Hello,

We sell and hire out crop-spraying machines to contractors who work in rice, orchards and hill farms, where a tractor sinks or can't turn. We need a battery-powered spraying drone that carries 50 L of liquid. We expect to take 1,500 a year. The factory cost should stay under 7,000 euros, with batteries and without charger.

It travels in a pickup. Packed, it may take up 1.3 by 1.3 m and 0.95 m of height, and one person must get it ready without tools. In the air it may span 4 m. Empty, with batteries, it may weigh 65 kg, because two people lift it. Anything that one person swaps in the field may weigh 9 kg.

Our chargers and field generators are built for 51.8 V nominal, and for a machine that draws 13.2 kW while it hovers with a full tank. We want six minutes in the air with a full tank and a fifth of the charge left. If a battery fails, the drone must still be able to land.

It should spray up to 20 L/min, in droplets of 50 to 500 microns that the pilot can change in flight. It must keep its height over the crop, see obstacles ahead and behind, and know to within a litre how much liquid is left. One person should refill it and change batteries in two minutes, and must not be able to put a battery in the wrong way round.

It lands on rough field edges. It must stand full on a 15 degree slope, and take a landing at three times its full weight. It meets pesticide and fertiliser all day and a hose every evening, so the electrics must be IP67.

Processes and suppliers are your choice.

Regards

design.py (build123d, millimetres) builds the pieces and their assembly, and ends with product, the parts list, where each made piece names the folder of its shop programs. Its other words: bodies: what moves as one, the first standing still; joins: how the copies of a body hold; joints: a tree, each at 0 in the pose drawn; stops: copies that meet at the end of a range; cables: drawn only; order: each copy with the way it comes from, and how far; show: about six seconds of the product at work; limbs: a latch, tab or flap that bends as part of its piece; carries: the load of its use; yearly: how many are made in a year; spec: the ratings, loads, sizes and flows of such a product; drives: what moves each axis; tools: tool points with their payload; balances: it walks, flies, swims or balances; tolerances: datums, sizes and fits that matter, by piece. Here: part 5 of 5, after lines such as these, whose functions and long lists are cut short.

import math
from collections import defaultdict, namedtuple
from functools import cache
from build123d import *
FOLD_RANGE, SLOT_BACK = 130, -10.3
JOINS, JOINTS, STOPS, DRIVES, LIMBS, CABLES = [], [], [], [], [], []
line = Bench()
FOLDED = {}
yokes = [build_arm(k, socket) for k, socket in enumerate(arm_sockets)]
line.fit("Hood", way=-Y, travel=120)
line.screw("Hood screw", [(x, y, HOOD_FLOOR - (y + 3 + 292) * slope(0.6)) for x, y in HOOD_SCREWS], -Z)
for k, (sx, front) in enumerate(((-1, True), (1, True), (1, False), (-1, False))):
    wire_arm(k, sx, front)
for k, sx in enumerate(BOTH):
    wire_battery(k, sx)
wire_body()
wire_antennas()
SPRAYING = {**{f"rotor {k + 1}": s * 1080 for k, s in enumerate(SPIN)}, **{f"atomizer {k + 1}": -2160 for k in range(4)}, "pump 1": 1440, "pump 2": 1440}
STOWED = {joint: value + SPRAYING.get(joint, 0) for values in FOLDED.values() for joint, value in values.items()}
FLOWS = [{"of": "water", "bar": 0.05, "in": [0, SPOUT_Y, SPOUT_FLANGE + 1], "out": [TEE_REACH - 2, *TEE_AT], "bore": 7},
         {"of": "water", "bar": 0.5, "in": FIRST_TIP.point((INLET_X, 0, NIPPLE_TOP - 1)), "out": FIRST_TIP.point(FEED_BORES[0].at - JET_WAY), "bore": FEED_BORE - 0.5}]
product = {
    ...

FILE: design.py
    # Rails
    #   51.8 V, 255 A in loaded hover and 620 A at peak: two 14S 20 Ah packs in parallel, each through its management board (switch, shunt,
    #       pre-charge, 350 A fuse), blade plug and 25 mm2 leads (d 9.5) to the bus bars in the rear case. One pack alone bears a landing.
    #       A data lead (d 3) from each socket gives the flight board that pack's current, cells and heat over CAN, and closes an interlock
    #       loop: a pack switches on only while both are seated, so an empty bay is dead.
    #   51.8 V, 7 A and 11 A at peak, for the payload: a 15 A fuse on the power board, then the right-hand trunk (d 6) to the payload board,
    #       where each pump has a 7 A fuse, and the converter one of 2 A.
    #   12 V, 0.5 A, for flight alone: two converters on the power board, each behind a 2 A fuse of its own, joined by diodes; link (d 3).
    #   12 V, 3 A, for the payload: a converter on the payload board; a link (d 3) feeds the receiver.
    #   5 V and 3.3 V, 0.3 A: regulators on the flight and payload boards.
    # Loads
    #   Rotor motors, 60 A in hover and 155 A at peak from the bus (the 35 N m are 212 A in the phases, at part speed): one controller each,
    #       which limits its current, on 10 mm2 leads (d 6.5) from the bus bars and CAN (d 3.5) from the rear case; three 8 mm2 phases (d 6)
    #       to the stator. They are sensorless and have no brake.
    #   Atomizers, 6 A: own driver, fed and commanded through their arm's controller (d 3).
    #   Pumps, 3 A and 4.9 A at peak: own driver, fed and commanded by the payload board (d 4). Flow meters (d 3) and load cells (d 2.5): payload board.
    #   Inertial unit (d 2.5): flight board, CAN; the board's own sensor is the spare. The compass is in the receiver, far from the bus bars.
    #   Shut-off valves in the flow meters, 0.33 A: the payload board opens each with its pump (d 3); shut, they keep the tank from draining.
    # Rear radar (d 4): flight board, behind a 1 A fuse.
    #   Positioning and radio antennas: coaxial leads (d 2.5) to the receiver, which the left-hand trunk (d 4) joins to the flight board.
    #   Stop: the hand controller's stop reaches the flight board by radio and cuts all drives over CAN; a pack's button (d 1) opens its switch.
    "cables": CABLES,
    "order": line.steps,
    "show": [{"move": SPRAYING, "seconds": 3, "steady": True}, {"move": STOWED, "seconds": 1.5}, {"move": {arm: FOLD_RANGE for arm in FOLDED}, "seconds": 2}],
    # IP67 holds for the two cases, and for the potted boards, cells and plugs of controllers and packs, whose housings drain
    "spec": {"grams": 55000, "volts": 51.8, "watts": 13200, "ip": 67, "flows": FLOWS,
             "loads": [{"on": yoke, "newtons": 460, "way": [0, 0, 1]} for yoke in yokes]},
}
